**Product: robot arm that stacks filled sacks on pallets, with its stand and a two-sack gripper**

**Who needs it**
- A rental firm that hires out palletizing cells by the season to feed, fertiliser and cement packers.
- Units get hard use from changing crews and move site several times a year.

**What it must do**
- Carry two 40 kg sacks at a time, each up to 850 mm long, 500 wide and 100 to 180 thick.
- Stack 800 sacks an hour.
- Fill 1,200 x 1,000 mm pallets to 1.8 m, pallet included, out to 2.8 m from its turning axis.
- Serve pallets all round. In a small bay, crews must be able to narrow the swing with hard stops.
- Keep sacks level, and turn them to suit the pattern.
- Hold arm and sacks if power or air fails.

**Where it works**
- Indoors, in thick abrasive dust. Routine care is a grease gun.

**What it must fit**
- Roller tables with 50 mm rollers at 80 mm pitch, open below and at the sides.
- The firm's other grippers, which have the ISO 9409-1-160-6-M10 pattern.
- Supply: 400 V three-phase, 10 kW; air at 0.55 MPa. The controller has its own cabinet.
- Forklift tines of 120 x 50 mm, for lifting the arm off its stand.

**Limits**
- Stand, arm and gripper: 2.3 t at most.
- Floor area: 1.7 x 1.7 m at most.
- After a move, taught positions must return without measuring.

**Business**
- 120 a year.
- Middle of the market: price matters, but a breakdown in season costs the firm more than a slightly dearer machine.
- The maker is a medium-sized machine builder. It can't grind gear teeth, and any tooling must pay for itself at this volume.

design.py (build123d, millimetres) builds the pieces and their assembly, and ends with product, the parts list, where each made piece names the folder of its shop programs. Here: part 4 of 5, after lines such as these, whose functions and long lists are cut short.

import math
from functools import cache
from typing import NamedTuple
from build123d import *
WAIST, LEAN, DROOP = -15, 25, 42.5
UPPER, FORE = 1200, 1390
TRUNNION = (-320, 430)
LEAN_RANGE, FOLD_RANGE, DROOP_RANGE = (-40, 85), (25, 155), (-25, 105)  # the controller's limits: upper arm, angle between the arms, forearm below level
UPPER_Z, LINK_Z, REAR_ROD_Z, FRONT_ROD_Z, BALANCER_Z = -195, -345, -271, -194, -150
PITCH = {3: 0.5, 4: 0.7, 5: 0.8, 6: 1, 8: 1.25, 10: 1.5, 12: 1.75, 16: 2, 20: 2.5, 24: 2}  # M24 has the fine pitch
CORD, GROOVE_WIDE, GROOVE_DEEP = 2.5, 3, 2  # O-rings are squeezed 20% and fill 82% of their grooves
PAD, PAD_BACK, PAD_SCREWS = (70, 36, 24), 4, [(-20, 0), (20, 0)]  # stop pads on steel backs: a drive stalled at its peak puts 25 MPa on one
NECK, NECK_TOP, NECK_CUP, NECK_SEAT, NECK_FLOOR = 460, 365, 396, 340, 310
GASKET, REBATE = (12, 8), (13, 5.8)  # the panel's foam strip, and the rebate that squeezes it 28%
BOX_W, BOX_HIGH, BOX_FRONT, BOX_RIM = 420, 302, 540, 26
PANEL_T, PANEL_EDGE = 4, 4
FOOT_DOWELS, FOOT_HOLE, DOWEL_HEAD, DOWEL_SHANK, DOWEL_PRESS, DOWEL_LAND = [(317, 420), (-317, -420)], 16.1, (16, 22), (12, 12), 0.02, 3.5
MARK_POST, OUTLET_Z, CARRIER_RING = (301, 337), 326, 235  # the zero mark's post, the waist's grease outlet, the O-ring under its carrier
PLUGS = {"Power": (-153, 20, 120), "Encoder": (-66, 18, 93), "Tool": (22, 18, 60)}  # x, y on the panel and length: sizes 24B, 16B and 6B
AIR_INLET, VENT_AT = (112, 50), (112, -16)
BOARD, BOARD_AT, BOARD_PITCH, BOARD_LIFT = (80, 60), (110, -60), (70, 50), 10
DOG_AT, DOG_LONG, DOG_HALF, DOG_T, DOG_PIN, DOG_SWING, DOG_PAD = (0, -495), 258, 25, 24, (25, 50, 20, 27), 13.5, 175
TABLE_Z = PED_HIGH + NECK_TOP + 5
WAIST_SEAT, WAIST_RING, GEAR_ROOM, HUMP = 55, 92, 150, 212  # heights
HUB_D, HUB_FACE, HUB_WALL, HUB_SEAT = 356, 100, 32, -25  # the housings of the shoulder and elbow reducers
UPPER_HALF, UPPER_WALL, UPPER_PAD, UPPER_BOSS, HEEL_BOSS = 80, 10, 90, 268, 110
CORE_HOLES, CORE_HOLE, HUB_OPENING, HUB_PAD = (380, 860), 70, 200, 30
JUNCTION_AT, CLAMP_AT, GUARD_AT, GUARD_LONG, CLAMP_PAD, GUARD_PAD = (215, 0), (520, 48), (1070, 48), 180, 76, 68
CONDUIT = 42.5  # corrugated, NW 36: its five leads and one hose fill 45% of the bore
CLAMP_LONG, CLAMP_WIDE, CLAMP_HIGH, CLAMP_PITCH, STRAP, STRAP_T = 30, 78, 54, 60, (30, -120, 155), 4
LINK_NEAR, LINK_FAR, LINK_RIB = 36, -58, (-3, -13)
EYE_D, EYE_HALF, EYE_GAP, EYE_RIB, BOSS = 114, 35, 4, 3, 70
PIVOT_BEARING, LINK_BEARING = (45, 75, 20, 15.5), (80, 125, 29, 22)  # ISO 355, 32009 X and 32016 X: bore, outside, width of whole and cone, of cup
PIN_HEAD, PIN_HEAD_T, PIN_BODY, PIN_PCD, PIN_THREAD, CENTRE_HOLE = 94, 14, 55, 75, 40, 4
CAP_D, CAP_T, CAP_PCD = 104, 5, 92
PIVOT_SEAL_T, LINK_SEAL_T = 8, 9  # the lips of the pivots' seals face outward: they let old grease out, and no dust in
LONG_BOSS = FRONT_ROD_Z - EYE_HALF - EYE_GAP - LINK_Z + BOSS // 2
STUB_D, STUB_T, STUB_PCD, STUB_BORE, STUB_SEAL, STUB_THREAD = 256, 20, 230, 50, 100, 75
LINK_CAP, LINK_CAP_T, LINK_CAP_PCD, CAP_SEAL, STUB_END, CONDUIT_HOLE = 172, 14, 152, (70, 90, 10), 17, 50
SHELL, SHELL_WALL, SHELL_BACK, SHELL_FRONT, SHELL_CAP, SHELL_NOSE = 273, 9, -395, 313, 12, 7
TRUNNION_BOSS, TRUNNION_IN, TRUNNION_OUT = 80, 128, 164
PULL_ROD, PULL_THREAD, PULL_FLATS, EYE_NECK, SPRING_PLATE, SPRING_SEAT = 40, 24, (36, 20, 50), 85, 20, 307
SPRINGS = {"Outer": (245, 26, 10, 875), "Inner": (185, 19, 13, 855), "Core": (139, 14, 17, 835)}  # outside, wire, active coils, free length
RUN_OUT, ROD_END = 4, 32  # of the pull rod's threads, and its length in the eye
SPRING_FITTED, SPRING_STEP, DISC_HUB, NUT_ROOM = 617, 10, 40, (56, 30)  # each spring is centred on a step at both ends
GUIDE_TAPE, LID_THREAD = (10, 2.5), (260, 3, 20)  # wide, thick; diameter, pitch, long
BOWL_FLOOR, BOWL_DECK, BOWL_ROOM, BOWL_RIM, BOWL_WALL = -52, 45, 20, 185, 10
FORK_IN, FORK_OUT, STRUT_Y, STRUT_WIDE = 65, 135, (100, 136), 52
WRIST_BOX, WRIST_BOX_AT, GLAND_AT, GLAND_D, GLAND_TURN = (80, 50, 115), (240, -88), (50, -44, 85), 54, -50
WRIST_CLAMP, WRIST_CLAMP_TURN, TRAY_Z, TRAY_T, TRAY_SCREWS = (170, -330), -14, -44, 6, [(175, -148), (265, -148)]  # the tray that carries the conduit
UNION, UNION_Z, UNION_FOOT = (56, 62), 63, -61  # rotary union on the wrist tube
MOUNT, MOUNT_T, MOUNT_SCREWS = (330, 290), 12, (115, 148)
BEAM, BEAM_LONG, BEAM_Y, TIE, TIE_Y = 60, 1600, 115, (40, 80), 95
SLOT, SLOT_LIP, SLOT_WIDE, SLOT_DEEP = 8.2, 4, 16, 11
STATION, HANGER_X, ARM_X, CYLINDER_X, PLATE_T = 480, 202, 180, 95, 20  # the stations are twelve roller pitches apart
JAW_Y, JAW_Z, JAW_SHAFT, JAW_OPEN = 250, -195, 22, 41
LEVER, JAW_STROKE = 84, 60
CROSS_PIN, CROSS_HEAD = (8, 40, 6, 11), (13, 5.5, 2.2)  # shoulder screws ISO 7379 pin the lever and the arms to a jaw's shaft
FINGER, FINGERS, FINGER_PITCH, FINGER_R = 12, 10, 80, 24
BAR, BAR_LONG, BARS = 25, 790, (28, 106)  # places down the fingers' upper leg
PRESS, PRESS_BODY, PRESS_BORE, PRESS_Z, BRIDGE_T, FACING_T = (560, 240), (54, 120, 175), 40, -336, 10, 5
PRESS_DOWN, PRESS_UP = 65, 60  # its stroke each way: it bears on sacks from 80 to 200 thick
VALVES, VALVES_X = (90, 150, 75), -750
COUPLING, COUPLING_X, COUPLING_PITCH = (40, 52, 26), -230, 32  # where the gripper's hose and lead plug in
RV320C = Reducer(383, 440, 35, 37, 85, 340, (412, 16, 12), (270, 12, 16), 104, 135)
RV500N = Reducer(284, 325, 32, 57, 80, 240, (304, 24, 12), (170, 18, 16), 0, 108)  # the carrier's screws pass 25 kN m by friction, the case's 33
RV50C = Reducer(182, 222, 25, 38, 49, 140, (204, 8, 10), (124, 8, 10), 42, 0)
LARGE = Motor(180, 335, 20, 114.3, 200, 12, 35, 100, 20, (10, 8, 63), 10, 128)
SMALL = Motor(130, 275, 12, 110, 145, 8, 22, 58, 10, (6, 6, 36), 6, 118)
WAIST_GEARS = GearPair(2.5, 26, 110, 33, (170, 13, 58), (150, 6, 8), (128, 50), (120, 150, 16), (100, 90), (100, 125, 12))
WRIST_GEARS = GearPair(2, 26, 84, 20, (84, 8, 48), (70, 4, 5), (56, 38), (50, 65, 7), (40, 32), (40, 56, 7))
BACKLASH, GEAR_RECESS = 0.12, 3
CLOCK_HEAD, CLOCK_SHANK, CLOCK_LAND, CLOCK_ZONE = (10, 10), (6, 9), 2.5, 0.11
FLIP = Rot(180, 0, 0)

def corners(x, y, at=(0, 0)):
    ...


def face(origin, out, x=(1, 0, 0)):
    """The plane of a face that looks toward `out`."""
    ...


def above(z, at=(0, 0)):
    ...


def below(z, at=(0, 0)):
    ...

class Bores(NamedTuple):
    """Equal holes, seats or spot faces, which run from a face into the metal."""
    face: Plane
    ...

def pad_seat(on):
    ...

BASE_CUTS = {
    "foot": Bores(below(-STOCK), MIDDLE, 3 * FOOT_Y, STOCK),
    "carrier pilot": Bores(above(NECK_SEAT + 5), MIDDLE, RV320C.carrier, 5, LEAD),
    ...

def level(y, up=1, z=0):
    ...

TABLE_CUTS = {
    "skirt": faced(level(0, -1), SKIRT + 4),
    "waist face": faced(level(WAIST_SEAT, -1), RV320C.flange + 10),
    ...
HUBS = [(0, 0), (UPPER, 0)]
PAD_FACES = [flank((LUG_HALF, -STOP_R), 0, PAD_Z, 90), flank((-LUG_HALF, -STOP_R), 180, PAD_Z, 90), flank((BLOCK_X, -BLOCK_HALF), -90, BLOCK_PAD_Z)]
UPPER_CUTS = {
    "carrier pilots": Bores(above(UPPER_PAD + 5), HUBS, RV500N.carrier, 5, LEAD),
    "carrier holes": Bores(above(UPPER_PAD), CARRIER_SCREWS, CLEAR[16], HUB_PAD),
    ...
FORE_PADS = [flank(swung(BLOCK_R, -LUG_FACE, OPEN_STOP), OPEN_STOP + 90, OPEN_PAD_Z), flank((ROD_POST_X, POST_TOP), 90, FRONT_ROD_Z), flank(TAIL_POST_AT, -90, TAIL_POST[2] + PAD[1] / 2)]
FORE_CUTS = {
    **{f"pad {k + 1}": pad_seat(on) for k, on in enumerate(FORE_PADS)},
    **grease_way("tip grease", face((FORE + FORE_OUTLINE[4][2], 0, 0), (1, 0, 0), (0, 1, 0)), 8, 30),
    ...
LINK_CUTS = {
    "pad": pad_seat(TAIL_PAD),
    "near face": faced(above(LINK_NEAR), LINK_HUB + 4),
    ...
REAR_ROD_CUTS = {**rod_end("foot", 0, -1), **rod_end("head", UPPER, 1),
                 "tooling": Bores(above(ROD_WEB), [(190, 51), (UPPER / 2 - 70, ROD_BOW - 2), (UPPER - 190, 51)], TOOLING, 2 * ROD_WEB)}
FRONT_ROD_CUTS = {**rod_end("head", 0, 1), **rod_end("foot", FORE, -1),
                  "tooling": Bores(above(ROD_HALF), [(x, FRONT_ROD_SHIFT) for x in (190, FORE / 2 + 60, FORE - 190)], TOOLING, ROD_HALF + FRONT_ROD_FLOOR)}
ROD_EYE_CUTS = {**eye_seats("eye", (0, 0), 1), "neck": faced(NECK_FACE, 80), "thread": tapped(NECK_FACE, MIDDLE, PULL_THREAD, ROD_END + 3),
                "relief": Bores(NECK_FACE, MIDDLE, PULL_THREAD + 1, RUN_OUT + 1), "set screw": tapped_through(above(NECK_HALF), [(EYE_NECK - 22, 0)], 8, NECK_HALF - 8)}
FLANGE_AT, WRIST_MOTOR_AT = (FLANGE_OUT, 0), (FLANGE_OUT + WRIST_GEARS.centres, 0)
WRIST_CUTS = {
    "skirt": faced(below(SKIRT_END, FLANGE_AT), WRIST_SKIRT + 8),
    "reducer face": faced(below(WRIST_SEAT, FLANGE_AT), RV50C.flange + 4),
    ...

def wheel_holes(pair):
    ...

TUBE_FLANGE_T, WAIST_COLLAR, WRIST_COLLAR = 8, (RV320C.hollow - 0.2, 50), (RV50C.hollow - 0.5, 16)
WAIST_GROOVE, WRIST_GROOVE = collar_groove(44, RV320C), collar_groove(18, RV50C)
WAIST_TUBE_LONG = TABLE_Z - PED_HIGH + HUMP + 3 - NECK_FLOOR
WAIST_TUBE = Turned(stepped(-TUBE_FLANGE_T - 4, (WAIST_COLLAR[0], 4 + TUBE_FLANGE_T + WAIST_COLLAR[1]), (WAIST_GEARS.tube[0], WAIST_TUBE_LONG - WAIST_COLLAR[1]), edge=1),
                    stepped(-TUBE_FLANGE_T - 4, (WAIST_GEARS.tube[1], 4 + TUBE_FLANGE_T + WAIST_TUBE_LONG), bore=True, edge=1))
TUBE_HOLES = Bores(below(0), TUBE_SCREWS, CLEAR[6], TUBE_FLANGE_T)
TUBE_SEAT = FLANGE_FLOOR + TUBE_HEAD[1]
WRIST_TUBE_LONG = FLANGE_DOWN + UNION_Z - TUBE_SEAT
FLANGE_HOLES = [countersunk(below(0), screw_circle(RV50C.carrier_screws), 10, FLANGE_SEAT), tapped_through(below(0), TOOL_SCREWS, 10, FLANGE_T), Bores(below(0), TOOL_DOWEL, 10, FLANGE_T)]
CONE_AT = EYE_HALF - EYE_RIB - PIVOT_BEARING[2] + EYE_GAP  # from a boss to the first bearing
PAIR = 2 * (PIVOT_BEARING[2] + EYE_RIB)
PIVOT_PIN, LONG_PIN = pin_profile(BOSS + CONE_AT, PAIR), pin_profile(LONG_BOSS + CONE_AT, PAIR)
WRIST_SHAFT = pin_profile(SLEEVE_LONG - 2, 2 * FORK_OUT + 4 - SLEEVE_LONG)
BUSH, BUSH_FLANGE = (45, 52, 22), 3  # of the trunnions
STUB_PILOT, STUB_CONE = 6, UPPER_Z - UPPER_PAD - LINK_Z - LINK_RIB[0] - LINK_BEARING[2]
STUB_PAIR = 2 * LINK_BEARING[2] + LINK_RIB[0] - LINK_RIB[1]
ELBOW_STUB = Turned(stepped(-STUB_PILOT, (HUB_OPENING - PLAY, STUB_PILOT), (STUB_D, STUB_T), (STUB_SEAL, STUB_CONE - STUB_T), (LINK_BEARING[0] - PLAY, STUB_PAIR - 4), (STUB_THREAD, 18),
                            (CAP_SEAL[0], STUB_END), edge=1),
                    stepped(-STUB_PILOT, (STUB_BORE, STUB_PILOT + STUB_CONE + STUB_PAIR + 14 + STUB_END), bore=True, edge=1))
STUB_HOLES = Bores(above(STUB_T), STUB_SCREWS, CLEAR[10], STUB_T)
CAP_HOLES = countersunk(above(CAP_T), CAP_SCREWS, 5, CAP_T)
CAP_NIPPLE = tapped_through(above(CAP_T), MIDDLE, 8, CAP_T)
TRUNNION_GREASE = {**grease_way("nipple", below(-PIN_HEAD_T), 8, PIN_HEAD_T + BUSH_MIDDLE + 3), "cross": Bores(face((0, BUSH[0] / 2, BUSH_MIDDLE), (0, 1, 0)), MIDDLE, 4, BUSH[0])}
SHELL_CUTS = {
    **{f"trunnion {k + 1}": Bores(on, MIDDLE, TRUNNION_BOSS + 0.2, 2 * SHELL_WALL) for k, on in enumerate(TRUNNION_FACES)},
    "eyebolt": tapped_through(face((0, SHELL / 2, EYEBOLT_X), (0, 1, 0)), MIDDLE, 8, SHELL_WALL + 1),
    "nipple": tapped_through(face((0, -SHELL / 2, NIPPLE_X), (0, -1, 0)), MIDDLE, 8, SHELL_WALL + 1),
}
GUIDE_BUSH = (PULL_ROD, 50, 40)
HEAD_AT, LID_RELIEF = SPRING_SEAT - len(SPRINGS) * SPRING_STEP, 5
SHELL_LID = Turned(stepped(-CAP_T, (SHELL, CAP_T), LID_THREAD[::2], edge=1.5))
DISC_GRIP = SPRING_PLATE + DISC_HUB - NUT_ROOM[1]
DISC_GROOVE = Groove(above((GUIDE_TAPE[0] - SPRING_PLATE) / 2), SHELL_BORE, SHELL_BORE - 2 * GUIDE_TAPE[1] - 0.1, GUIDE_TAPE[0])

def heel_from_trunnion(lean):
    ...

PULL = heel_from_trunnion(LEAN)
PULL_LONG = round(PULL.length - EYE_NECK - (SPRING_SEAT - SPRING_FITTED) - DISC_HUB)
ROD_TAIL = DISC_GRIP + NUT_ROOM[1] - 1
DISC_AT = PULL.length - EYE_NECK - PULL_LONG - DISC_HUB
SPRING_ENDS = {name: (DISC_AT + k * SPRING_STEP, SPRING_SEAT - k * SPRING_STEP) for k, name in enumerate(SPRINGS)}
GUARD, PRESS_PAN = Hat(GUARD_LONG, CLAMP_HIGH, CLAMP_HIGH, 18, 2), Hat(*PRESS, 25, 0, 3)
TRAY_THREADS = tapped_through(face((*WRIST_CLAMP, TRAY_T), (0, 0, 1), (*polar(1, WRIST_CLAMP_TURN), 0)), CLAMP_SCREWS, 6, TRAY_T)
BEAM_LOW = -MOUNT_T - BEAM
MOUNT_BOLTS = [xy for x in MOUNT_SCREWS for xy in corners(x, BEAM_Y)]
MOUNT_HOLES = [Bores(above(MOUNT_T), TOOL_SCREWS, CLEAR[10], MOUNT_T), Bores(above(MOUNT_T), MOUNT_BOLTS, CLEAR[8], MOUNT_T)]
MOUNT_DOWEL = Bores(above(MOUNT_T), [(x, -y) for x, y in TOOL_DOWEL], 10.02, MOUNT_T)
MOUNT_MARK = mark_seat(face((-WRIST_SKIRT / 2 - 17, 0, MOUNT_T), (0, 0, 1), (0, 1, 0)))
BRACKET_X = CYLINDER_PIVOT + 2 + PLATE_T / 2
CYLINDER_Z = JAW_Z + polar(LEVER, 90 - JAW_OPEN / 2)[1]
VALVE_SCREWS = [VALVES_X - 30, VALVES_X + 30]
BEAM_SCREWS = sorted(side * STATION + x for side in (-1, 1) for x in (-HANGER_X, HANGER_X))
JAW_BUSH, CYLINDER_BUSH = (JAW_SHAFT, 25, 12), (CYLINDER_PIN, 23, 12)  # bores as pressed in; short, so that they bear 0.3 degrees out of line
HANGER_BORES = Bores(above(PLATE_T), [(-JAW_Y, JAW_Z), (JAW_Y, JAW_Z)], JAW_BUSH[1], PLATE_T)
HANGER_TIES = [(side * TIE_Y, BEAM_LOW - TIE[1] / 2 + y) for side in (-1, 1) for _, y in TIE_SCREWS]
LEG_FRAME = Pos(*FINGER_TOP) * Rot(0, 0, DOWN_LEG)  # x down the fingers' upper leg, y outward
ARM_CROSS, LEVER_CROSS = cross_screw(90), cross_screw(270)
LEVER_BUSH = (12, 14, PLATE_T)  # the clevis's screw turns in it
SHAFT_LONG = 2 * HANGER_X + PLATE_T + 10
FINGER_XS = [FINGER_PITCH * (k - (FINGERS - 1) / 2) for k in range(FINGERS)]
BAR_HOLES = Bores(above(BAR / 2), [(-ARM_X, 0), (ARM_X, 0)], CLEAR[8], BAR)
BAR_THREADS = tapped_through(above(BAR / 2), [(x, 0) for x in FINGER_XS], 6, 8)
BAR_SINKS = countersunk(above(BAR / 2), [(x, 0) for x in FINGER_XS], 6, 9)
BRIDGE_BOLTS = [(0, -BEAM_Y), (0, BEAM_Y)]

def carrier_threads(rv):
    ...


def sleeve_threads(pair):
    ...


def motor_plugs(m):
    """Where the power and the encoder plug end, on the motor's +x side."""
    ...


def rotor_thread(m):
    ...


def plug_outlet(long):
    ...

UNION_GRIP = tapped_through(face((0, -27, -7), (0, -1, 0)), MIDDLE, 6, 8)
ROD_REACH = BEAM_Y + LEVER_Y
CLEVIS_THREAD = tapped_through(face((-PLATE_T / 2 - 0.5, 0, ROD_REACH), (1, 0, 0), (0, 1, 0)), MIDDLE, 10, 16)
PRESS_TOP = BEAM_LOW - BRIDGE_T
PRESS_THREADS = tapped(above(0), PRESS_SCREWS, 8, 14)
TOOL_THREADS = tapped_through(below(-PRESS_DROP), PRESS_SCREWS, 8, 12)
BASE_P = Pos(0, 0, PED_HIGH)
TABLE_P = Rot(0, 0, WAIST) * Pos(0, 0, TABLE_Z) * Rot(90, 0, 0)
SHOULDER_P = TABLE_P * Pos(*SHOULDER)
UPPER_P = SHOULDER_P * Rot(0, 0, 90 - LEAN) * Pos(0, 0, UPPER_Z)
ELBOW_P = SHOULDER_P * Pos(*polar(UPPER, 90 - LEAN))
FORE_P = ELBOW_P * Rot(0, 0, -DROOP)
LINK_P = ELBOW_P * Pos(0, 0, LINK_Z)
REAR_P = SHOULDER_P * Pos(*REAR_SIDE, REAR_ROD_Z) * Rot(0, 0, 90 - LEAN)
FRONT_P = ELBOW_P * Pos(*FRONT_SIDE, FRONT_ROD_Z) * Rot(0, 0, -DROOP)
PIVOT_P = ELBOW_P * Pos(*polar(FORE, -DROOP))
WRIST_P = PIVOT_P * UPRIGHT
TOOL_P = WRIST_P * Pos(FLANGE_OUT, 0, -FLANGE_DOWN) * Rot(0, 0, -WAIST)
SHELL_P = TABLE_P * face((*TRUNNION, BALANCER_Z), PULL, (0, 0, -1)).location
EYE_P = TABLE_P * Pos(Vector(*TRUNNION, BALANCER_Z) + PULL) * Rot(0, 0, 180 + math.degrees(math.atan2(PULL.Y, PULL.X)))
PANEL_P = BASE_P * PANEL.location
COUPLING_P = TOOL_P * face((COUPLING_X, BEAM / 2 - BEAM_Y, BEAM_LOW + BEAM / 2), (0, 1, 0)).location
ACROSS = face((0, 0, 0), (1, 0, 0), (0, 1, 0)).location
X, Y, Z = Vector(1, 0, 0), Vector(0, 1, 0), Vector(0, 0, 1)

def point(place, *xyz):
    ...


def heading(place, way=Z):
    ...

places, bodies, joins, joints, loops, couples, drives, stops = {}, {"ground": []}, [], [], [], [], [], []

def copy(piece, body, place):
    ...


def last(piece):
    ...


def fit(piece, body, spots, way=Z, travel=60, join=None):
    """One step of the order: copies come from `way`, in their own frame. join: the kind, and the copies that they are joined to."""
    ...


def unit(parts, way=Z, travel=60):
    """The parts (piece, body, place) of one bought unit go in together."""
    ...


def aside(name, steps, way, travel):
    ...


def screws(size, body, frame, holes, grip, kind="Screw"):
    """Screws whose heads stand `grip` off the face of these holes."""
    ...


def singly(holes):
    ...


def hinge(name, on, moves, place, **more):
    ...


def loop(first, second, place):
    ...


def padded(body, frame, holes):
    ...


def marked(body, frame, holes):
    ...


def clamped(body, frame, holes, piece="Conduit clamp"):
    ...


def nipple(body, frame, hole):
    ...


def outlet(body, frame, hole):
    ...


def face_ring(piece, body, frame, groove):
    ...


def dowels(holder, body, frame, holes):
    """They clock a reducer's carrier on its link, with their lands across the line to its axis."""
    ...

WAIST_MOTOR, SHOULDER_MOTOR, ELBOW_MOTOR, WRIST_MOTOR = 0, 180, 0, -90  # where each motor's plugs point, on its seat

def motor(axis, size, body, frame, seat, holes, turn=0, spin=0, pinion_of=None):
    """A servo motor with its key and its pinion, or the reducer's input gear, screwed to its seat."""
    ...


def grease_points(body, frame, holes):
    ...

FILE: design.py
def hollow_drive(name, pair, axis, case_body, carrier_body, seat, carrier_turn, gear_turn):
    """A hollow reducer with its centre gear, built aside; `seat` looks toward its output."""
    spun = f"{axis} input"
    gear = seat * Pos(0, 0, GEAR_RECESS - pair.sleeve[2]) * FLIP * Rot(0, 0, gear_turn)
    steps = [unit([(f"{name} reducer case", case_body, seat), (f"{name} reducer carrier", carrier_body, seat * Rot(0, 0, carrier_turn)),
                   (f"{name} reducer sleeve", spun, seat * Rot(0, 0, -gear_turn)), (f"{name} O-ring", case_body, seat * Pos(0, 0, -10))]),
             fit(f"{name} gear", spun, gear), screws((pair.screws[2], 40 if pair is WAIST_GEARS else 25), spun, gear, wheel_holes(pair), 0, "Flat screw")]
    bearing = gear * Pos(0, 0, pair.hub[1])
    hinge(spun, case_body, spun, seat * FLIP)
    steps.append(unit([(f"{name} bearing outer", case_body, bearing), (f"{name} bearing inner", spun, bearing)], Z, 30))
    joins.append([f"{name} bearing inner-1", f"{name} gear-1", "press"])  # the outer ring slides into its seat
    return aside(f"{axis} reducer", steps, heading(seat), 260)


def waist():
    seat = TABLE_P * TABLE_CUTS["waist pilot"].face.location
    steps = [fit("Turntable", "turntable", TABLE_P), *hollow_drive("Waist", WAIST_GEARS, "waist", "turntable", "ground", seat, WAIST, -90),
             screws((12, 55), "turntable", TABLE_P, TABLE_CUTS["waist screws"], RV320C.flange_t)]
    steps += [fit("Stop peg", "turntable", TABLE_P * TABLE_CUTS["peg"].face.location, Z, 60, ("press", "Turntable-1")),
              *marked("turntable", TABLE_P, TABLE_CUTS["waist mark"]), *marked("turntable", TABLE_P, TABLE_CUTS["shoulder mark"])]
    tube = BASE_P * Pos(0, 0, NECK_FLOOR)
    flange = tube * Pos(0, 0, -TUBE_FLANGE_T)
    welded = [fit("Waist tube", "ground", tube), fit("Tube flange", "ground", flange, -Z, 20, ("weld", "Waist tube-1")),
              fit("Waist collar O-ring", "ground", tube * WAIST_GROOVE.middle, Z, WAIST_TUBE_LONG)]
    return [*aside("waist", steps, [0, 0, 1], 100), screws((16, 55), "ground", BASE_P, BASE_CUTS["carrier holes"], 0),
            *aside("waist tube", welded, [0, 0, -1], 290), screws((6, 20), "ground", flange, TUBE_HOLES, 0),
            fit("Waist seal", "turntable", TABLE_P * level(HUMP).location * FLIP, -Z, 30, ("press", "Turntable-1")),
            *grease_points("turntable", TABLE_P, TABLE_CUTS["waist grease"]),
            *[fit("Edge ring", "ground", tube * mouth.location, Z, 20, ("press", "Waist tube-1")) for mouth in (above(WAIST_TUBE_LONG), below(WAIST_TUBE.outside[0][1]))],
            *clamped("turntable", TABLE_P, TABLE_CUTS["near clamp"]), *clamped("turntable", TABLE_P, TABLE_CUTS["far clamp"]), *clamped("turntable", TABLE_P, TABLE_CUTS["cleat"], "Lead cleat"),
            *motor("waist", "Large", "turntable", TABLE_P, TABLE_CUTS["waist spigot"].face, TABLE_CUTS["waist motor screws"], WAIST_MOTOR, 90 + 180 / WAIST_GEARS.pinion, "Waist")]


def solid_drive(axis, case_body, carrier_body, frame, cuts, carrier_turn, motor_turn):
    """Reducer and motor go in before the link that they carry, so that the brake holds it from the start."""
    seat = frame * cuts["reducer pilot"].face.location
    parts = [("Arm reducer case", case_body, seat), ("Arm reducer carrier", carrier_body, seat * Rot(0, 0, carrier_turn)), ("Arm O-ring", case_body, seat * Pos(0, 0, -10))]
    return [unit(parts, Z, 260), screws((12, 50), case_body, frame, cuts["reducer screws"], RV500N.flange_t), *grease_points(case_body, frame, cuts["grease"]),
            *motor(axis, "Large", case_body, frame, cuts["spigot"].face, cuts["motor screws"], motor_turn)]


def on_hub(holes, k):
    """Of the holes in both of the upper arm's hubs, those of one."""
    count = len(holes.at) // 2
    return holes._replace(at=holes.at[k * count:(k + 1) * count])


def bearing(kind, holder, body, pin_body, seat, wide):
    """A tapered roller bearing at the bottom of its seat."""
    place = seat[0] * seat[1].face.location * Pos(0, 0, wide - seat[1].depth) * FLIP
    step = unit([(f"{kind} cup", body, place), (f"{kind} cone", pin_body, place)], -Z, 70)
    joins.append([last(f"{kind} cup"), holder, "press"])
    return step


def bearings(kind, spacer, holder, body, pin_body, frame, near, far, wide):
    """Two tapered roller bearings, back to back, with their spacer."""
    middle = frame * Pos((near.face.offset(-near.depth).origin + far.face.offset(-far.depth).origin) / 2)
    return [bearing(kind, holder, body, pin_body, (frame, near), wide), fit(f"{spacer} spacer", pin_body, middle, -Z, 110), bearing(kind, holder, body, pin_body, (frame, far), wide)]


def eye(holder, body, pin_body, frame, cuts, name, sealed, spacer="Pivot"):
    """Two bearings in an eye, and a seal on each side named."""
    steps = bearings("Pivot", spacer, holder, body, pin_body, frame, cuts[f"{name} near seat"], cuts[f"{name} far seat"], PIVOT_BEARING[2])
    for side in sealed:
        steps.append(fit("Pivot seal", body, frame * cuts[f"{name} {side} seat"].face.location * Pos(0, 0, -2 - PIVOT_SEAL_T), Z, 30, ("press", holder)))
    return steps


def pin(piece, body, frame, cuts, name, nut_at=None):
    """A flanged pin in its boss, with its locknut, or as a trunnion with its grease nipple."""
    place = frame * cuts[f"{name} bore"].face.location * FLIP
    steps = [fit(piece, body, place, -Z, (nut_at or 60) + 20), screws((8, 20), body, frame, cuts[f"{name} screws"], PIN_HEAD_T - 9)]
    if nut_at:
        steps.append(fit("Pivot locknut", body, place * Pos(0, 0, nut_at), Z, 30))
    else:
        steps.append(nipple(body, place, TRUNNION_GREASE["nipple"]))
    return steps


def cap(body, frame, holes):
    place = frame * holes.face.location
    return [fit("Eye cap", body, place, Z, 20), screws((5, 16), body, place, CAP_HOLES, 0, "Flat screw"), nipple(body, place, CAP_NIPPLE)]


PINNED = BOSS + CONE_AT + PAIR


def upper_arm():
    cover = UPPER_P * below(-UPPER_PAD).location
    steps = [fit("Upper arm", "upper arm", UPPER_P), dowels("Upper arm-1", "upper arm", UPPER_P, UPPER_CUTS["dowels"]),
             fit("Core plug", "upper arm", [UPPER_P * Pos(x, 0, UPPER_HALF) for x in CORE_HOLES], Z, 20, ("press", "Upper arm-1"))]
    for k, axis in enumerate(("shoulder", "elbow"), 1):
        steps += [face_ring("Large O-ring", "upper arm", UPPER_P, UPPER_CUTS[f"groove {k}"]), outlet("upper arm", UPPER_P, UPPER_CUTS[f"outlet {k}"]),
                  *marked("upper arm", UPPER_P, UPPER_CUTS[f"{axis} mark"])]
    steps += [step for on in PAD_FACES for step in padded("upper arm", UPPER_P, pad_seat(on))]
    return [*solid_drive("shoulder", "turntable", "upper arm", TABLE_P, TABLE_CUTS, LEAN - 90, SHOULDER_MOTOR),
            *aside("upper arm", steps, heading(UPPER_P, -Z), 150), screws((16, 55), "upper arm", UPPER_P, on_hub(UPPER_CUTS["carrier spots"], 0), -2),
            fit("Shoulder cover", "upper arm", cover), screws((10, 20), "upper arm", UPPER_P, on_hub(UPPER_CUTS["far screws"], 0), CAP_T),
            fit("Grommet", "upper arm", cover * Pos(0, 0, CAP_T), Z, 20, ("press", "Shoulder cover-1"))]


def balancer():
    rod, lid = SHELL_P * Pos(0, 0, DISC_AT), SHELL_P * Pos(0, 0, SHELL_BACK)
    shell = [fit("Balancer shell", "balancer", SHELL_P), fit("Balancer head", "balancer", SHELL_P, Z, 60, ("weld", "Balancer shell-1"))]
    sides = [SHELL_P * face((0, 0, 0), (side, 0, 0), (0, 0, 1)).location for side in (1, -1)]
    shell += [fit("Trunnion socket", "balancer", side, Z, 30, ("weld", "Balancer shell-1")) for side in sides]
    shell += [fit("Trunnion bush", "balancer", side * Pos(0, 0, TRUNNION_OUT), Z, 40, ("press", f"Trunnion socket-{k + 1}")) for k, side in enumerate(sides)]
    plunger = [fit("Pull rod", "plunger", rod * Pos(0, 0, DISC_HUB)), fit("Spring disc", "plunger", rod, -Z, 80), fit("Rod nut", "plunger", rod * below(DISC_HUB - DISC_GRIP).location),
               {"put": [copy("Guide tape", "plunger", rod * DISC_GROOVE.face.location * FLIP)], "in_place": "wound"}]
    head = [fit("Rod eye", "plunger", EYE_P), *eye("Rod eye-1", "plunger", "upper arm", EYE_P, ROD_EYE_CUTS, "eye", ["far"])]
    shell += [fit("Guide bush", "balancer", SHELL_P * Pos(0, 0, HEAD_AT) * FLIP, Z, 720, ("press", "Balancer head-1")),
              *[fit(f"{name} spring", "balancer", SHELL_P * Pos(0, 0, start), -Z, 720) for name, (start, _) in SPRING_ENDS.items()], *aside("plunger", plunger, heading(SHELL_P, -Z), 820),
              *aside("balancer eye", head, heading(SHELL_P), 50), screws((8, 12), "plunger", EYE_P, ROD_EYE_CUTS["set screw"], 0, "Set screw"),
              fit("Balancer lid", "balancer", lid, -Z),
              fit("Eyebolt", "balancer", SHELL_P * SHELL_CUTS["eyebolt"].face.location), fit("Grease nipple", "balancer", SHELL_P * SHELL_CUTS["nipple"].face.location)]
    return [*aside("balancer", shell, heading(SHELL_P, -Z), 800),
            *pin("Trunnion pin", "turntable", TABLE_P, TABLE_CUTS, "near trunnion"), *pin("Trunnion pin", "turntable", TABLE_P, TABLE_CUTS, "far trunnion"),
            *pin("Pivot pin", "upper arm", UPPER_P, UPPER_CUTS, "heel", PINNED), *cap("plunger", EYE_P, ROD_EYE_CUTS["eye cap screws"])]


def forearm():
    steps = [fit("Forearm", "forearm", FORE_P), *solid_drive("elbow", "forearm", "upper arm", FORE_P, FORE_CUTS, LEAN + 90 - DROOP, ELBOW_MOTOR),
             *eye("Forearm-1", "forearm", "wrist", FORE_P, FORE_CUTS, "tip", ["near", "far"], "Tip"), nipple("forearm", FORE_P, FORE_CUTS["tip grease"]),
             *marked("forearm", FORE_P, FORE_CUTS["mark"]), *[step for on in FORE_PADS for step in padded("forearm", FORE_P, pad_seat(on))]]
    guard = FORE_P * Pos(*GUARD_AT, GUARD_PAD + GUARD.high) * FLIP
    return [*aside("forearm", steps, heading(FORE_P), 200), screws((16, 55), "upper arm", UPPER_P, on_hub(UPPER_CUTS["carrier spots"], 1), -2),
            fit("Harness strap", "forearm", FORE_P * Pos(*JUNCTION_AT, CLAMP_PAD)), fit("Conduit junction", "forearm", FORE_P * Pos(*JUNCTION_AT, CLAMP_PAD + STRAP_T)),
            fit("Conduit clamp", "forearm", FORE_P * Pos(*CLAMP_AT, CLAMP_PAD)), screws((6, 65), "forearm", FORE_P, FORE_CUTS["clamp screws"], CLAMP_HIGH),
            fit("Conduit guard", "forearm", guard, -Z), screws((6, 16), "forearm", FORE_P, FORE_CUTS["guard screws"], GUARD.thick), *clamped("forearm", FORE_P, FORE_CUTS["end clamp screws"])]

def elbow_link():
    stub, lid = UPPER_P * below(-UPPER_PAD, HUBS[1]).location, LINK_P * below(LINK_FAR).location
    steps = [fit("Elbow link", "link", LINK_P), *bearings("Link", "Link", "Elbow link-1", "link", "upper arm", LINK_P, LINK_CUTS["near seat"], LINK_CUTS["far seat"], LINK_BEARING[2]),
             fit("Link seal", "link", LINK_P * Pos(0, 0, LINK_NEAR - LINK_SEAL_T), Z, 30, ("press", "Elbow link-1")),
             nipple("link", LINK_P, LINK_CUTS["grease"]), *clamped("link", LINK_P, LINK_CUTS["clamp"]), *padded("link", LINK_P, LINK_CUTS["pad"])]
    sealed = [fit("Link cap", "link", lid), fit("Cap seal", "link", lid * Pos(0, 0, LINK_CAP_T - CAP_SEAL[2]), Z, 30, ("press", "Link cap-1"))]
    return [fit("Elbow stub", "upper arm", stub), screws((10, 40), "upper arm", stub, STUB_HOLES, 0), *aside("link", steps, heading(stub), 320),
            fit("Link locknut", "upper arm", stub * Pos(0, 0, STUB_CONE + STUB_PAIR)), *aside("link cap", sealed, heading(stub), 40),
            screws((6, 25), "link", LINK_P, LINK_CUTS["cap screws"], LINK_CAP_T),
            fit("Grommet", "upper arm", stub * Pos(0, 0, ELBOW_STUB.outside[-1][1]), Z, 20, ("press", "Elbow stub-1"))]


def wrist():
    seat, flange = WRIST_P * WRIST_CUTS["reducer pilot"].face.location, TOOL_P
    tube = [fit("Tool flange", "tool", flange), fit("Wrist tube", "tool", flange * Pos(0, 0, TUBE_SEAT), -Z, 190, ("press", "Tool flange-1")),
            fit("Wrist collar O-ring", "tool", flange * Pos(0, 0, TUBE_SEAT) * WRIST_GROOVE.middle, Z, WRIST_TUBE_LONG)]
    steps = [fit("Wrist housing", "wrist", WRIST_P), *hollow_drive("Wrist", WRIST_GEARS, "flange", "wrist", "tool", seat, WAIST, 0),
             screws((10, 40), "wrist", WRIST_P, WRIST_CUTS["reducer screws"], RV50C.flange_t), *aside("tool flange", tube, [0, 0, -1], 200),
             screws((10, 30), "tool", flange, FLANGE_HOLES[0], 0, "Flat screw"), fit("Wrist seal", "wrist", WRIST_P * Pos(*FLANGE_AT, BOWL_DECK) * FLIP, -Z, 30, ("press", "Wrist housing-1")),
             *grease_points("wrist", WRIST_P, WRIST_CUTS["grease"]), fit("Drain plug", "wrist", [WRIST_P * place for place in WRIST_CUTS["drains"].places], Z, 20)]
    union, tray = WRIST_P * Pos(*FLANGE_AT, UNION_Z), WRIST_P * Pos(0, 0, TRAY_Z - TRAY_T)
    steps += [unit([("Union stator", "wrist", union), ("Union rotor", "tool", union)]), screws((6, 8), "tool", union, UNION_GRIP, 1, "Set screw"),
              screws((6, 12), "wrist", WRIST_P, WRIST_CUTS["union screw"], 4), *marked("wrist", WRIST_P, WRIST_CUTS["mark"]),
              fit("Conduit tray", "wrist", tray, -Z), screws((6, 16), "wrist", WRIST_P, WRIST_CUTS["tray screws"], TRAY_T), *clamped("wrist", tray, TRAY_THREADS)]
    return [*aside("wrist", steps, heading(WRIST_P, X), 200), fit("Wrist sleeve", "wrist", PIVOT_P * Pos(0, 0, -FORK_OUT - 2), -Z, 110),
            *pin("Wrist shaft", "wrist", WRIST_P, WRIST_CUTS, "near fork", 2 * FORK_OUT + 2)]


def rods():
    rear = [fit("Rear rod", "rear rod", REAR_P), *eye("Rear rod-1", "rear rod", "turntable", REAR_P, REAR_ROD_CUTS, "foot", ["near"]),
            *eye("Rear rod-1", "rear rod", "link", REAR_P, REAR_ROD_CUTS, "head", ["far"])]
    front = [fit("Front rod", "front rod", FRONT_P), *eye("Front rod-1", "front rod", "link", FRONT_P, FRONT_ROD_CUTS, "head", ["far"]),
             *eye("Front rod-1", "front rod", "wrist", FRONT_P, FRONT_ROD_CUTS, "foot", ["near"])]
    return [*aside("rear rod", rear, heading(REAR_P, Y), 200), *pin("Pivot pin", "turntable", TABLE_P, TABLE_CUTS, "ear", PINNED), *pin("Pivot pin", "link", LINK_P, LINK_CUTS, "rear", PINNED),
            *cap("rear rod", REAR_P, REAR_ROD_CUTS["foot cap screws"]), *cap("rear rod", REAR_P, REAR_ROD_CUTS["head cap screws"]),
            *aside("front rod", front, heading(FRONT_P, Y), 200), *pin("Long pivot pin", "link", LINK_P, LINK_CUTS, "front", LONG_BOSS + CONE_AT + PAIR),
            *pin("Pivot pin", "wrist", WRIST_P, WRIST_CUTS, "rod boss", PINNED),
            *cap("front rod", FRONT_P, FRONT_ROD_CUTS["head cap screws"]), *cap("front rod", FRONT_P, FRONT_ROD_CUTS["foot cap screws"])]


def wrist_motor():
    """It stands in the way of the front rod's pin, and so comes after it."""
    box = WRIST_P * Pos(*WRIST_BOX_AT, BOWL_DECK - 3)
    return [*motor("flange", "Small", "wrist", WRIST_P, WRIST_CUTS["spigot"].face, WRIST_CUTS["motor screws"], WRIST_MOTOR, 180 / WRIST_GEARS.pinion, "Wrist"),
            fit("Wrist box", "wrist", box), *[screws((6, 12), "wrist", WRIST_P, hole, 4) for hole in singly(WRIST_CUTS["box screws"])]]


JAWS = {f"{station} {side} jaw": TOOL_P * Pos(x, 0, 0) * Rot(0, 0, turn) for station, x in (("left", -STATION), ("right", STATION)) for side, turn in (("far", 0), ("near", 180))}
CYLINDER_P = face((CYLINDER_X, -BEAM_Y, CYLINDER_Z), (0, 1, 0)).location


def jaw(name, frame):
    """A cylinder, and the rake that it swings."""
    barrel, rod, cylinder, pivot = f"{name} barrel", f"{name} rod", frame * CYLINDER_P, frame * ACROSS * Pos(JAW_Y, JAW_Z)
    steps, outward = [unit([("Jaw cylinder", barrel, cylinder), ("Jaw piston", rod, cylinder)])], heading(TOOL_P, X if "right" in name else -X)
    for turn in (0, 180):
        bracket = frame * Pos(CYLINDER_X, -BEAM_Y, CYLINDER_Z) * Rot(0, 0, turn) * ACROSS * Pos(0, 0, BRACKET_X - PLATE_T / 2)
        bushed = [fit("Cylinder bracket", "tool", bracket), fit("Cylinder bush", "tool", bracket * FLIP, Z, 30, ("press", last("Cylinder bracket")))]
        steps += aside(f"{name} bracket {turn}", bushed, heading(bracket), 40)
    steps = aside(f"{name} cylinder", steps, [0, 0, -1], 90)
    steps.append(fit("Screw M8x70", "tool", [frame * Pos(CYLINDER_X + x, -BEAM_Y, -MOUNT_T - SLOT_DEEP) for x in (-BRACKET_X, BRACKET_X)], Z, 90))
    arms = [pivot * Pos(0, 0, x - PLATE_T / 2) for x in (-ARM_X, ARM_X)]
    upper, lower = (pivot * LEG_FRAME * face((x, 0, 0), (0, 1, 0), (0, 0, 1)).location for x in BARS)
    rake = [fit("Swing arm", name, arms), fit("Upper bar", name, upper), screws((8, 40), name, upper, BAR_HOLES, 0), fit("Lower bar", name, lower), screws((8, 40), name, lower, BAR_HOLES, 0),
            fit("Finger", name, [pivot * Pos(0, 0, x) * LEG_FRAME for x in FINGER_XS], X, 140), screws((6, 16), name, upper, BAR_SINKS, 0, "Flat screw"),
            screws((6, 8), name, lower, BAR_THREADS, 8 + FINGER / 2 - BAR / 2, "Set screw")]
    lever = pivot * Rot(0, 0, -JAW_OPEN / 2) * Pos(0, 0, CYLINDER_X - PLATE_T / 2)
    hinge(name, "tool", name, pivot, range=[0, JAW_OPEN])
    hinge(barrel, "tool", barrel, cylinder * Rot(0, 90, 0))
    joints.append({"name": rod, "type": "slide", "on": barrel, "moves": rod, "at": point(cylinder, 0, 0, 0), "axis": heading(cylinder), "range": [0.5 - JAW_STROKE, 0.5]})
    loop(rod, name, lever * Pos(0, LEVER, PLATE_T / 2))
    drives.append({"joint": name, "by": [last("Jaw cylinder"), last("Jaw piston")], "rated": 100, "peak": 120, "speed": 150})
    bushed = [fit("Jaw lever", name, lever), fit("Lever bush", name, lever * Pos(0, LEVER), Z, 30, ("press", last("Jaw lever")))]
    later = [*aside(f"{name} lever", bushed, heading(lever, X), 60), fit("Shoulder screw", rod, cylinder * face((PLATE_T / 2 + 9.5, 0, ROD_REACH), (1, 0, 0), (0, 1, 0)).location),
             *aside(name, rake, heading(frame, Y), 150), fit("Jaw shaft", name, pivot) | {"from": outward, "travel": SHAFT_LONG + 20},
             fit("Cross pin screw", name, [arm * ARM_CROSS[0].face.location for arm in arms]), fit("Cross pin screw", name, lever * LEVER_CROSS[0].face.location)]
    return steps, later


def press(name, frame):
    """With its rubber facing it holds a sack against 620 N endwise; a swing at full reach, where the controller allows 100 degrees a second, asks 440.
    That puts 92 N m on each jaw."""
    top, pan = frame * Pos(0, 0, PRESS_TOP), frame * Pos(0, 0, PRESS_Z - PRESS_PAN.thick)
    steps = [unit([("Press cylinder", "tool", top), ("Press ram", name, top)]), fit("Press bridge", "tool", top), screws((8, 20), "tool", top, PRESS_THREADS, BRIDGE_T)]
    joints.append({"name": name, "type": "slide", "on": "tool", "moves": name, "at": point(top, 0, 0, 0), "axis": [0, 0, 1], "range": [-PRESS_DOWN, PRESS_UP]})
    drives.append({"joint": name, "by": [last("Press cylinder"), last("Press ram")], "rated": 580, "peak": 690, "speed": 300})
    return [*aside(name, steps, [0, 0, -1], 100), screws((8, 20), "tool", top, Bores(below(0), BRIDGE_BOLTS, 8, 0), 0),
            fit("Press plate", name, pan, -Z), screws((8, 12), name, top, TOOL_THREADS, PRESS_PAN.thick, "Button screw"),
            fit("Press facing", name, pan * Pos(0, 0, -FACING_T), -Z, 20, ("glue", last("Press plate")))]


def gripper():
    mount, valves = TOOL_P * Pos(0, 0, -MOUNT_T), TOOL_P * Pos(VALVES_X, -BEAM_Y, BEAM_LOW)
    steps = [fit("Beam", "tool", [TOOL_P * Rot(0, 0, turn) * Pos(0, -BEAM_Y, BEAM_LOW + BEAM / 2) for turn in (0, 180)])]
    nuts = [mount * Pos(*xy) for xy in MOUNT_BOLTS] + [TOOL_P * Pos(x, y, BEAM_LOW) * FLIP for x, y in corners(STATION, BEAM_Y) + [(x, -BEAM_Y) for x in VALVE_SCREWS]] + [COUPLING_P]
    for nut in sorted(nuts, key=lambda place: place.position.X, reverse=True):
        steps.append(fit("Slot nut", "tool", nut, -X, round(nut.position.X - TOOL_P.position.X + BEAM_LONG / 2 + 20)))
    for beam, y in (("Beam-1", -BEAM_Y), ("Beam-2", BEAM_Y)):
        ends = [TOOL_P * face((side * BEAM_LONG / 2, y, BEAM_LOW + BEAM / 2), (side, 0, 0), (0, 1, 0)).location for side in (-1, 1)]
        steps += [fit("End cap", "tool", end, Z, 20, ("press", beam)) for end in ends]
    steps += [fit("Tool coupling", "tool", COUPLING_P), fit("Screw M8x35", "tool", COUPLING_P * Pos(0, 0, COUPLING[2]), Z, 45),
              fit("Mount plate", "tool", mount), screws((8, 20), "tool", mount, MOUNT_HOLES[1], 0), *marked("tool", mount, MOUNT_MARK),
              fit("Tie beam", "tool", [TOOL_P * Pos(0, y, BEAM_LOW - TIE[1] / 2) for y in (-TIE_Y, TIE_Y)], -Z, 100)]
    for x, turn in zip(BEAM_SCREWS, (180, 0, 180, 0)):
        hanger = TOOL_P * Pos(x, 0, 0) * Rot(0, 0, turn) * ACROSS * Pos(0, 0, -PLATE_T / 2)
        bushed = [fit("Hanger", "tool", hanger), fit("Jaw bush", "tool", [hanger * Pos(*at) * FLIP for at in HANGER_BORES.at], Z, 30, ("press", last("Hanger")))]
        steps += [*aside(f"hanger at {x}", bushed, [0, 0, -1], 160), fit("Screw M8x70", "tool", [TOOL_P * Pos(x, y, -MOUNT_T - SLOT_DEEP) for y in (-BEAM_Y, BEAM_Y)], Z, 90)]
        if abs(x) < STATION:
            steps.append(screws((8, 35), "tool", hanger, Bores(below(0), [(a, -b) for a, b in HANGER_TIES], 8, 0), 0))
    steps += [fit("Valve island", "tool", valves, -Z), screws((8, 16), "tool", valves, Bores(below(-8), [(-30, 0), (30, 0)], 8, 0), 0)]
    cylinders, rakes = zip(*(jaw(name, frame) for name, frame in JAWS.items()))
    steps += [step for part in cylinders for step in part] + press("left press", JAWS["left far jaw"]) + press("right press", JAWS["right far jaw"]) + [step for part in rakes for step in part]
    return [fit("Dowel", "tool", TOOL_P * Pos(*MOUNT_DOWEL.at[0], -10), -Z, 30, ("press", "Tool flange-1")),
            *aside("gripper", steps, [0, 0, -1], 60), screws((10, 30), "tool", TOOL_P, FLANGE_HOLES[1], MOUNT_T)]


def axes():
    # The controller links shoulder and elbow, so that the forearm stays in DROOP_RANGE: elbow less shoulder runs from -62.5 to 67.5 degrees.
    # Just beyond, pads stop it: the front rod is then 13 degrees short of its dead point, or 5 short of the upper arm's hub.
    # The controller keeps the tilting moment on the waist's bearing (15.5 kN m at rest) under the 20.6 allowed in running; an emergency stop asks 28 of the 39 allowed for it.
    crosswise = {"flange": 90 + WAIST}
    hinge("waist", "ground", "turntable", Pos(0, 0, TABLE_Z), range=[-180 - WAIST, 180 - WAIST])
    hinge("shoulder", "turntable", "upper arm", SHOULDER_P * Pos(0, 0, HUB_SEAT) * FLIP, range=[limit - LEAN for limit in LEAN_RANGE], after=crosswise)
    folded = 90 + LEAN - DROOP  # the angle between the arms
    hinge("elbow", "upper arm", "forearm", ELBOW_P * Pos(0, 0, HUB_SEAT), range=[limit - folded for limit in FOLD_RANGE], after={"shoulder": 15, **crosswise})
    hinge("link", "upper arm", "link", LINK_P)
    hinge("rear rod", "turntable", "rear rod", REAR_P)
    hinge("wrist pivot", "forearm", "wrist", PIVOT_P)
    hinge("front rod", "link", "front rod", FRONT_P)
    hinge("trunnion", "turntable", "balancer", TABLE_P * Pos(*TRUNNION, BALANCER_Z))
    stroke = [round(SHELL_FRONT + SHELL_CAP + SHELL_NOSE + EYE_NECK - PULL.length + 0.1, 1), round(heel_from_trunnion(90).length - PULL.length, 1)]
    joints.append({"name": "plunger", "type": "slide", "on": "balancer", "moves": "plunger", "at": point(SHELL_P, 0, 0, SHELL_FRONT), "axis": heading(SHELL_P), "range": stroke})
    hinge("flange", "wrist", "tool", TOOL_P, range=[-360, 360])
    loop("rear rod", "link", REAR_P * Pos(UPPER, 0))
    loop("front rod", "wrist", FRONT_P * Pos(FORE, 0))
    loop("plunger", "upper arm", EYE_P)
    for axis, name, ratio, pair in (("waist", "Waist", 35.61, WAIST_GEARS), ("flange", "Wrist", -32.54, WRIST_GEARS)):
        couples.append({"follows": f"{axis} input", "drive": axis, "ratio": ratio, "between": [f"{name} reducer sleeve-1", f"{name} reducer carrier-1"], "unit": True})
        couples.append({"follows": f"{axis} rotor", "drive": f"{axis} input", "ratio": -pair.wheel / pair.pinion, "between": [f"{name} pinion-1", f"{name} gear-1"]})
    for k, axis in enumerate(("shoulder", "elbow"), 1):
        couples.append({"follows": f"{axis} rotor", "drive": axis, "ratio": -192.75, "between": [f"Arm input gear-{k}", f"Arm reducer carrier-{k}"], "unit": True})
    # 35 N m (peak 88, 3000 rpm at most) from the large motor and 5.7 (17, 4500 rpm) from the small one, at 85% through the gearing, and limited to the reducers' ratings.
    # At full reach weight and payload ask 12.2 kN m of the shoulder: the balancer leaves the drive 4.5 at most, in any pose. They ask 4.4 of the elbow.
    for axis, stator, rated, peak, speed in (("waist", "Large {}-1", 3100, 7800, 119), ("shoulder", "Large {}-2", 4900, 12250, 93), ("elbow", "Large {}-3", 4900, 12250, 93), ("flange", "Small {}-1", 490, 1225, 255)):
        drives.append({"joint": axis, "by": [stator.format("stator"), stator.format("rotor")], "rated": rated, "peak": peak, "speed": speed, "brake": True})


def thread_list(*features):
    return [{"male": False, "d": f.d, "pitch": PITCH[f.d], "from": point(place, 0, 0, 0), "to": point(place, 0, 0, -f.depth)} for f in features for place in f.places]


def thread(male, d, z0, z1, pitch=None):
    return {"male": male, "d": d, "pitch": pitch or PITCH[d], "from": [0, 0, z0], "to": [0, 0, z1]}


def pin_thread(profile, d, pitch, long, plain=0):
    end = profile.outside[-1][1] - plain
    return [thread(True, d, end - long, end, pitch)]


def carrier_tolerances(pilots, pins):
    """A link's carrier face and pilots are its datums, and place the seats of the diamond pins."""
    floor, skins = point(pilots.places[0], 0, pilots.d / 2 - 10, -pilots.depth), [point(place, 0, pilots.d / 2, -pilots.depth / 2) for place in pilots.places]
    seats = [point(place, 0, 0, -CLOCK_SHANK[1] / 2) for place in pins.places]
    return {"datums": [floor, *skins], "features": [{"at": at, "size": "H7", "position": CLOCK_ZONE} for at in seats]}


def made(name, material, finish, **more):
    return name, {"folder": name.lower().replace(" ", "_"), "material": material, "finish": finish, **more}


def bought(name, sold_as, finish="steel", grams=None, **more):
    return name, {"bought": sold_as, "finish": finish, **({"grams": grams} if grams else {}), **more}


ORANGE, WHITE, BLACK = "#f58a12 paint", "#e4e4ea paint", "#1d1d22 paint"
IRON, MILD, ALLOY, LIGHT = "ductile iron", "mild steel S235", "alloy steel 42CrMo4", "aluminium 6061-T6"

# The iron is EN-GJS-500-7. Screws are class 10.9 (12.9 on the reducers and the waist stop), and go in with medium thread locker, which also seals plugs and nipples.


def pieces():
    listed = [
        *[made(name, MILD, WHITE) for name in ("Floor plate", "Leg", "Rail", "Brace", "Gusset", "Top plate")],
        made("Base", IRON, BLACK), made("Connector plate", MILD, BLACK), made("Battery board", "FR4", "green plastic"), made("Zero mark", LIGHT, "aluminium"),
        *[made(name, IRON, ORANGE) for name in ("Turntable", "Upper arm", "Forearm", "Elbow link", "Rear rod", "Front rod", "Wrist housing")],
        made("Rod eye", IRON, ORANGE, threads=thread_list(ROD_EYE_CUTS["thread"])),
        *[made(f"{axis} {part}", ALLOY, "steel") for axis in ("Waist", "Wrist") for part in ("gear", "pinion")],
        *[made(name, MILD, "blackened steel") for name in ("Waist washer", "Wrist washer", "Waist tube", "Tube flange")],
        *[made(name, "steel C45", "blackened steel") for name in ("Wrist tube", "Tool flange", "Wrist sleeve", "Spring disc", "Pivot spacer", "Tip spacer", "Link spacer")],
        *[made(name, MILD, "zinc steel") for name in ("Stop block", "Crush tube", "Stop nose")],
        made("Stop dog", "wear steel 450 HB", "blackened steel"), made("Stop peg", ALLOY, "blackened steel"),
        *[made(name, ALLOY, ORANGE, threads=pin_thread(shape, PIN_THREAD, 1.5, 11.5)) for name, shape in (("Pivot pin", PIVOT_PIN), ("Long pivot pin", LONG_PIN), ("Wrist shaft", WRIST_SHAFT))],
        made("Trunnion pin", ALLOY, ORANGE), made("Elbow stub", IRON, ORANGE, threads=pin_thread(ELBOW_STUB, STUB_THREAD, 2, 14.5, STUB_END)),
        *[made(name, MILD, ORANGE) for name in ("Eye cap", "Link cap", "Shoulder cover")],
        *[made(name, "structural steel S355", ORANGE) for name in ("Balancer head", "Trunnion socket")],
        made("Balancer shell", "structural steel S355", ORANGE, threads=[thread(False, LID_THREAD[0], SHELL_BACK + LID_RELIEF, SHELL_BACK + LID_THREAD[2] + 2, LID_THREAD[1])]),
        made("Balancer lid", "structural steel S355", ORANGE, threads=pin_thread(SHELL_LID, *LID_THREAD[:2], LID_THREAD[2] - 1.5 * LID_THREAD[1])),
        made("Pull rod", ALLOY, "chrome", threads=[thread(True, PULL_THREAD, -ROD_TAIL, RUN_OUT - DISC_GRIP), thread(True, PULL_THREAD, PULL_LONG + RUN_OUT, PULL_LONG + ROD_END)]),
        # The springs are hot coiled from 51CrV4 in opposite hands, ground at the ends, shot peened and preset to bear 840 MPa
        *[made(f"{name} spring", "spring steel", "blackened steel") for name in SPRINGS],
        made("Conduit guard", "steel DC01", BLACK), made("Harness strap", MILD, BLACK), made("Conduit tray", MILD, BLACK),
        made("Press plate", "aluminium 5052-H32", "aluminium"), made("Press facing", "rubber NR", "black rubber"),
        *[made(name, "aluminium 6063-T6", "aluminium") for name in ("Beam", "Tie beam")],
        *[made(name, LIGHT, "aluminium") for name in ("Mount plate", "Hanger", "Upper bar", "Lower bar", "Press bridge")],
        made("Cylinder bracket", LIGHT, BLACK), *[made(name, LIGHT, "#8c1c1c paint") for name in ("Swing arm", "Jaw lever")],
        made("Jaw shaft", ALLOY, "chrome"), made("Finger", ALLOY, "#2c2c33 paint"),
        bought("Anchor bolt", "wedge anchor M20 x 190 with nut and washer", "zinc steel"), ("Washer M20", {"bought": "ISO7089 M20"}),
        bought("Rod nut", "all-metal self-locking nut ISO 10513 M24 x 2", "zinc steel", 120, threads=[thread(False, PULL_THREAD, 0, 24)]),
        *[bought(f"{name} O-ring", f"ORING {inside}x{CORD}", "black rubber", material="rubber NBR")
          for name, inside in (("Large", LARGE.o_ring), ("Small", SMALL.o_ring), ("Carrier", CARRIER_RING), ("Waist collar", WAIST_GROOVE.inner), ("Wrist collar", WRIST_GROOVE.inner))],
        ("Standoff", {"bought": f"STANDOFF M3x{BOARD_LIFT}"}), ("Dowel", {"bought": "ISO2338 10x24"}), ("Drain plug", {"bought": "ISO4026 M8x10"}),
        bought("Base dowel", "locating pin DIN 6321 B, {} x {}".format(*DOWEL_HEAD)), bought("Diamond pin", "locating pin DIN 6321 C, {} x {}".format(*DOWEL_HEAD)),
        bought("Carrier diamond pin", "locating pin DIN 6321 C, {} x {}".format(*CLOCK_HEAD)),
        ("Outlet plug", {"bought": "ISO4026 M16x16"}), bought("Vent plug", "membrane vent M8, IP67", "nickel", 8, threads=[thread(True, 8, 0, -6)]),
        bought("Panel gasket", "self-adhesive strip of closed-cell EPDM foam, {} x {}".format(*GASKET), "black rubber", material="foam"),
        bought("Entry frame", "split cable entry frame, IP65, with its gasket and grommets for one conduit NW 36, two 14 and two 8 mm leads", "black plastic", 220),
        bought("Guide tape", "piston guide tape {} x {}, bronze-filled PTFE".format(*GUIDE_TAPE), "#6b4a2b plastic", 60, material="PTFE"),
        bought("End cap", f"push-in end cap for T-slot profile {BEAM} x {BEAM}", "#b4b6ba plastic", material="PA6"),
        bought("Core plug", f"push-in blanking plug {CORE_HOLE}", "black rubber", material="rubber EPDM"), bought("Edge ring", "push-in edge protector for a 90 bore", "black rubber", material="rubber EPDM"),
        bought("Lead cleat", "split cable cleat for two 14 and two 8 mm leads", "black plastic", 110),
        bought("Tool coupling", "bulkhead block with a keyed M12 socket and a 10 mm quick air coupling, with their plugs", "nickel", 180),
        bought("Dog screw", "shoulder screw ISO 7379, {} x {}, M{}".format(*DOG_PIN), "blackened steel", 370, threads=[thread(True, DOG_PIN[2], -DOG_PIN[1], -DOG_PIN[1] - DOG_PIN[3])]),
        bought("Battery pack", "encoder battery, lithium 3.6 V 2.4 Ah, in its holder with lead and plug", "black plastic", 60), bought("Earth lug", "ring terminal M4, 4 mm2", "nickel", 3),
        bought("Air inlet", "bulkhead elbow M16 for 10 mm air line", "nickel", 80, threads=[thread(True, 16, 0, -24, 1.5)]),
        bought("Inlet nut", "bulkhead nut M16 x 1.5", "nickel", 12, threads=[thread(False, 16, 0, 6, 1.5)]),
        bought("Stop pad", "polyurethane block buffer {} x {} x {}, 95 Shore A, on a steel back".format(*PAD), "black rubber", 130),
        bought("Grease nipple", "grease nipple DIN 71412 M8", "zinc steel", 5, threads=[thread(True, 8, 0, -5)]), bought("Eyebolt", "lifting eye M8, grade 8 to EN 1677-1, for 200 kg across its axis, shank cut to 8", ORANGE, 60, threads=[thread(True, 8, 0, -8)]),
        bought("Pivot locknut", "prevailing-torque bearing nut FU08 with spring-steel friction ring, M40 x 1.5", "blackened steel", 85, threads=[thread(False, PIN_THREAD, 0, 9, 1.5)]),
        bought("Link locknut", "prevailing-torque bearing nut FU15 with spring-steel friction ring, M75 x 2", "blackened steel", 330, threads=[thread(False, STUB_THREAD, 0, 13, 2)]),
        *[bought(f"Pivot {part}", "tapered roller bearing 32009 X", grams=grams) for part, grams in (("cup", 120), ("cone", 220))],
        *[bought(f"Link {part}", "tapered roller bearing 32016 X", grams=grams) for part, grams in (("cup", 450), ("cone", 830))],
        *[bought(f"{axis} bearing {part}", f"ball bearing {number}", grams=grams) for axis, number, grams in (("Waist", 61824, 290), ("Wrist", 61810, 26)) for part in ("inner", "outer")],
        *[bought(f"{name} seal", f"radial shaft seal {size}", "black rubber", material="rubber NBR")
          for name, size in (("Pivot", "55 x 75 x 8"), ("Cap", "70 x 90 x 10"), ("Link", "100 x 125 x 9"), ("Waist", "100 x 125 x 12"), ("Wrist", "40 x 56 x 7"))],
        *[bought(f"{name} bush", f"flanged bronze plain bearing {size[0]} x {size[1]} x {size[2]}", "bronze") for name, size in (("Trunnion", BUSH), ("Guide", GUIDE_BUSH), ("Jaw", JAW_BUSH), ("Cylinder", CYLINDER_BUSH))],
        bought("Lever bush", "self-lubricating bronze plain bearing {} x {} x {}".format(*LEVER_BUSH), "bronze"),
        bought("Conduit clamp", "split conduit clamp NW 36, with flared mouths and a rib that locks in the corrugation", "black plastic", 80),
        bought("Conduit junction", "conduit distributor NW 36, with two lead glands", "black plastic", 200),
        bought("Wrist box", "junction box 80 x 50 x 115 with terminals and conduit gland", "black plastic", 350),
        bought("Grommet", f"split sealing grommet {CONDUIT} x {CONDUIT_HOLE} that grips corrugated conduit", "black rubber", material="rubber EPDM"),
        bought("Slot nut", "T-slot nut, slot 8, M8", "zinc steel", 12, threads=[thread(False, 8, -0.6, -8.5)]),
        bought("Shoulder screw", "shoulder screw ISO 7379, 12 x 30, M10", "blackened steel", 50, threads=[thread(True, 10, -PLATE_T - 10, -PLATE_T - 26)]),
        bought("Cross pin screw", "shoulder screw ISO 7379, {} x {}, M{}".format(*CROSS_PIN), "blackened steel", 23, threads=[thread(True, CROSS_PIN[2], -CROSS_PIN[1], -CROSS_PIN[1] - CROSS_PIN[3])]),
        bought("Valve island", "valve island, six 5/2 double-solenoid valves 24 V 1 W with throttles and pilot check valves, sensor inputs", "#8d939c plastic", 1400),
    ]
    for name, rating in (("Power", "24 poles 500 V 40 A"), ("Encoder", "40 poles 250 V 10 A"), ("Tool", "24 poles 250 V 10 A")):
        listed += [bought(f"{name} {part}", f"keyed rectangular connector, {rating}", "#a5a8ab paint", 250) for part in ("socket", "plug")]
    for size, m, rating, grams in (("Large", LARGE, "5.5 kW 1500 rpm 400 V", (19000, 7500, 3200, 300)), ("Small", SMALL, "1.8 kW 3000 rpm 400 V", (5600, 2000, 1000, 200))):
        for part, mass in zip(("stator", "rotor", "brake", "encoder"), grams):
            more = {"threads": thread_list(rotor_thread(m))} if part == "rotor" else {}
            listed.append(bought(f"{size} {part}", f"AC servo motor {rating} with oil seal, 24 V brake and absolute encoder", "#14151f paint" if part == "stator" else "steel", mass, **more))
        listed.append(bought(f"{size} key", "parallel key DIN 6885 A {} x {} x {}".format(*m.key)))
    for name, size, rv, pair, grams in (("Waist", "RV-320C, 35.61 : 1", RV320C, WAIST_GEARS, (30000, 46000, 3500)), ("Arm", "RV-500N, 192.75 : 1", RV500N, None, (20000, 35500, 1500)),
                                        ("Wrist", "RV-50C, 32.54 : 1", RV50C, WRIST_GEARS, (5600, 8500, 500))):
        sold_as = f"cycloidal reducer {size}, with main bearing and seal"
        listed += [bought(f"{name} reducer case", sold_as, "blackened steel", grams[0]), bought(f"{name} reducer carrier", sold_as, "steel", grams[1], threads=thread_list(carrier_threads(rv))),
                   bought(f"{name} reducer sleeve", sold_as, "steel", grams[2], threads=thread_list(sleeve_threads(pair))) if pair else bought(f"{name} input gear", sold_as, "steel", grams[2]),
                   bought(f"{name} O-ring", sold_as, "black rubber", 10, material="rubber NBR")]
    jaw_cylinder, guided = "air cylinder ISO 15552, 63 x 60, cushioned, with trunnion, long rod, clevis and two reed switches", "guided air cylinder 40 x 125 with two reed switches"
    listed += [bought("Jaw cylinder", jaw_cylinder, "aluminium", 1700), bought("Jaw piston", jaw_cylinder, "chrome", 1200, threads=thread_list(CLEVIS_THREAD)),
               bought("Press cylinder", guided, "aluminium", 1400, threads=thread_list(PRESS_THREADS)), bought("Press ram", guided, "chrome", 900, threads=thread_list(TOOL_THREADS))]
    union = "rotary union with slip ring: one air passage for 10 mm hose, 1 MPa, and six rings of 2 A for 24 V and field bus"
    listed += [bought("Union stator", union, "black plastic", 300), bought("Union rotor", union, "steel", 300, threads=thread_list(UNION_GRIP))]
    for name in places:
        kind, _, size = name.rpartition(" ")
        if standard := {"Screw": "ISO4762", "Flat screw": "ISO10642", "Button screw": "ISO7380", "Set screw": "ISO4026", "Bolt": "ISO4017"}.get(kind):
            listed.append((name, {"bought": f"{standard} {size}"}))
    return dict(listed)


# ================================================================ cables and hoses
def way(body, frame, *points):
    return [(body, (frame * Pos(*xyz)).position) for xyz in points]


def cable(d, *legs, finish="black rubber"):
    """It follows straight runs from corner to corner, and takes each corner in as wide an arc as the runs allow, up to six diameters."""
    owners, points = zip(*[corner for leg in legs for corner in leg])
    runs = [b - a for a, b in zip(points, points[1:])]
    tangents = [0, *[math.tan(math.radians(a.get_angle(b)) / 2) for a, b in zip(runs, runs[1:])], 0]
    radii = [min(6 * d, run.length / (a + b + 1e-6)) for run, a, b in zip(runs, tangents, tangents[1:])]
    through = [(owners[0], points[0], runs[0])]
    for k in range(1, len(runs)):
        back = tangents[k] * min(radii[k - 1:k + 1])
        before, after = runs[k - 1].normalized(), runs[k].normalized()
        through += [(owners[k], points[k] - before * back, before), (owners[k], points[k] + after * back, after)]
    through.append((owners[-1], points[-1], runs[-1]))
    kept = through[:1] + [stop for before, stop in zip(through, through[1:]) if (stop[1] - before[1]).length > 1]
    return {"d": d, "finish": finish, "through": [[body, point(Location(), *at), heading(Location(), run)] for body, at, run in kept]}


def socket_back(name, y=0, x=0, out=60):
    """A lead's first run, straight into the base from a socket."""
    a, b, _ = PLUGS[name]
    return way("ground", PANEL_P, (a + x, b + y, PANEL_T - 20), (a + x, b + y, -20 - out))


def motor_plug(body, stator, m, k, out):
    """A lead's last run, into a motor's power (0) or encoder (1) plug."""
    end = motor_plugs(m)[k]
    return way(body, stator, end + X * out, end)


def outside_leads():
    ends = [(x, y + plug_outlet(long).Y, PANEL_T + plug_outlet(long).Z) for x, y, long in PLUGS.values()] + [(AIR_INLET[0], AIR_INLET[1] - 50, PANEL_T + 24)]
    leads = []
    for (x, y, z), d, middle, foot in zip(ends, (22, 14, 12, 10), (-200, -112, -92, -78), (-235, -150, -205, -190)):
        floor = way("ground", Location(), (middle, -540, 370), (foot, -330, d / 2), (foot, -100, d / 2))
        leads.append(cable(d, way("ground", PANEL_P, (x, y, z), (x, -BOX_HIGH / 2 + 10, z)), floor))
    return leads
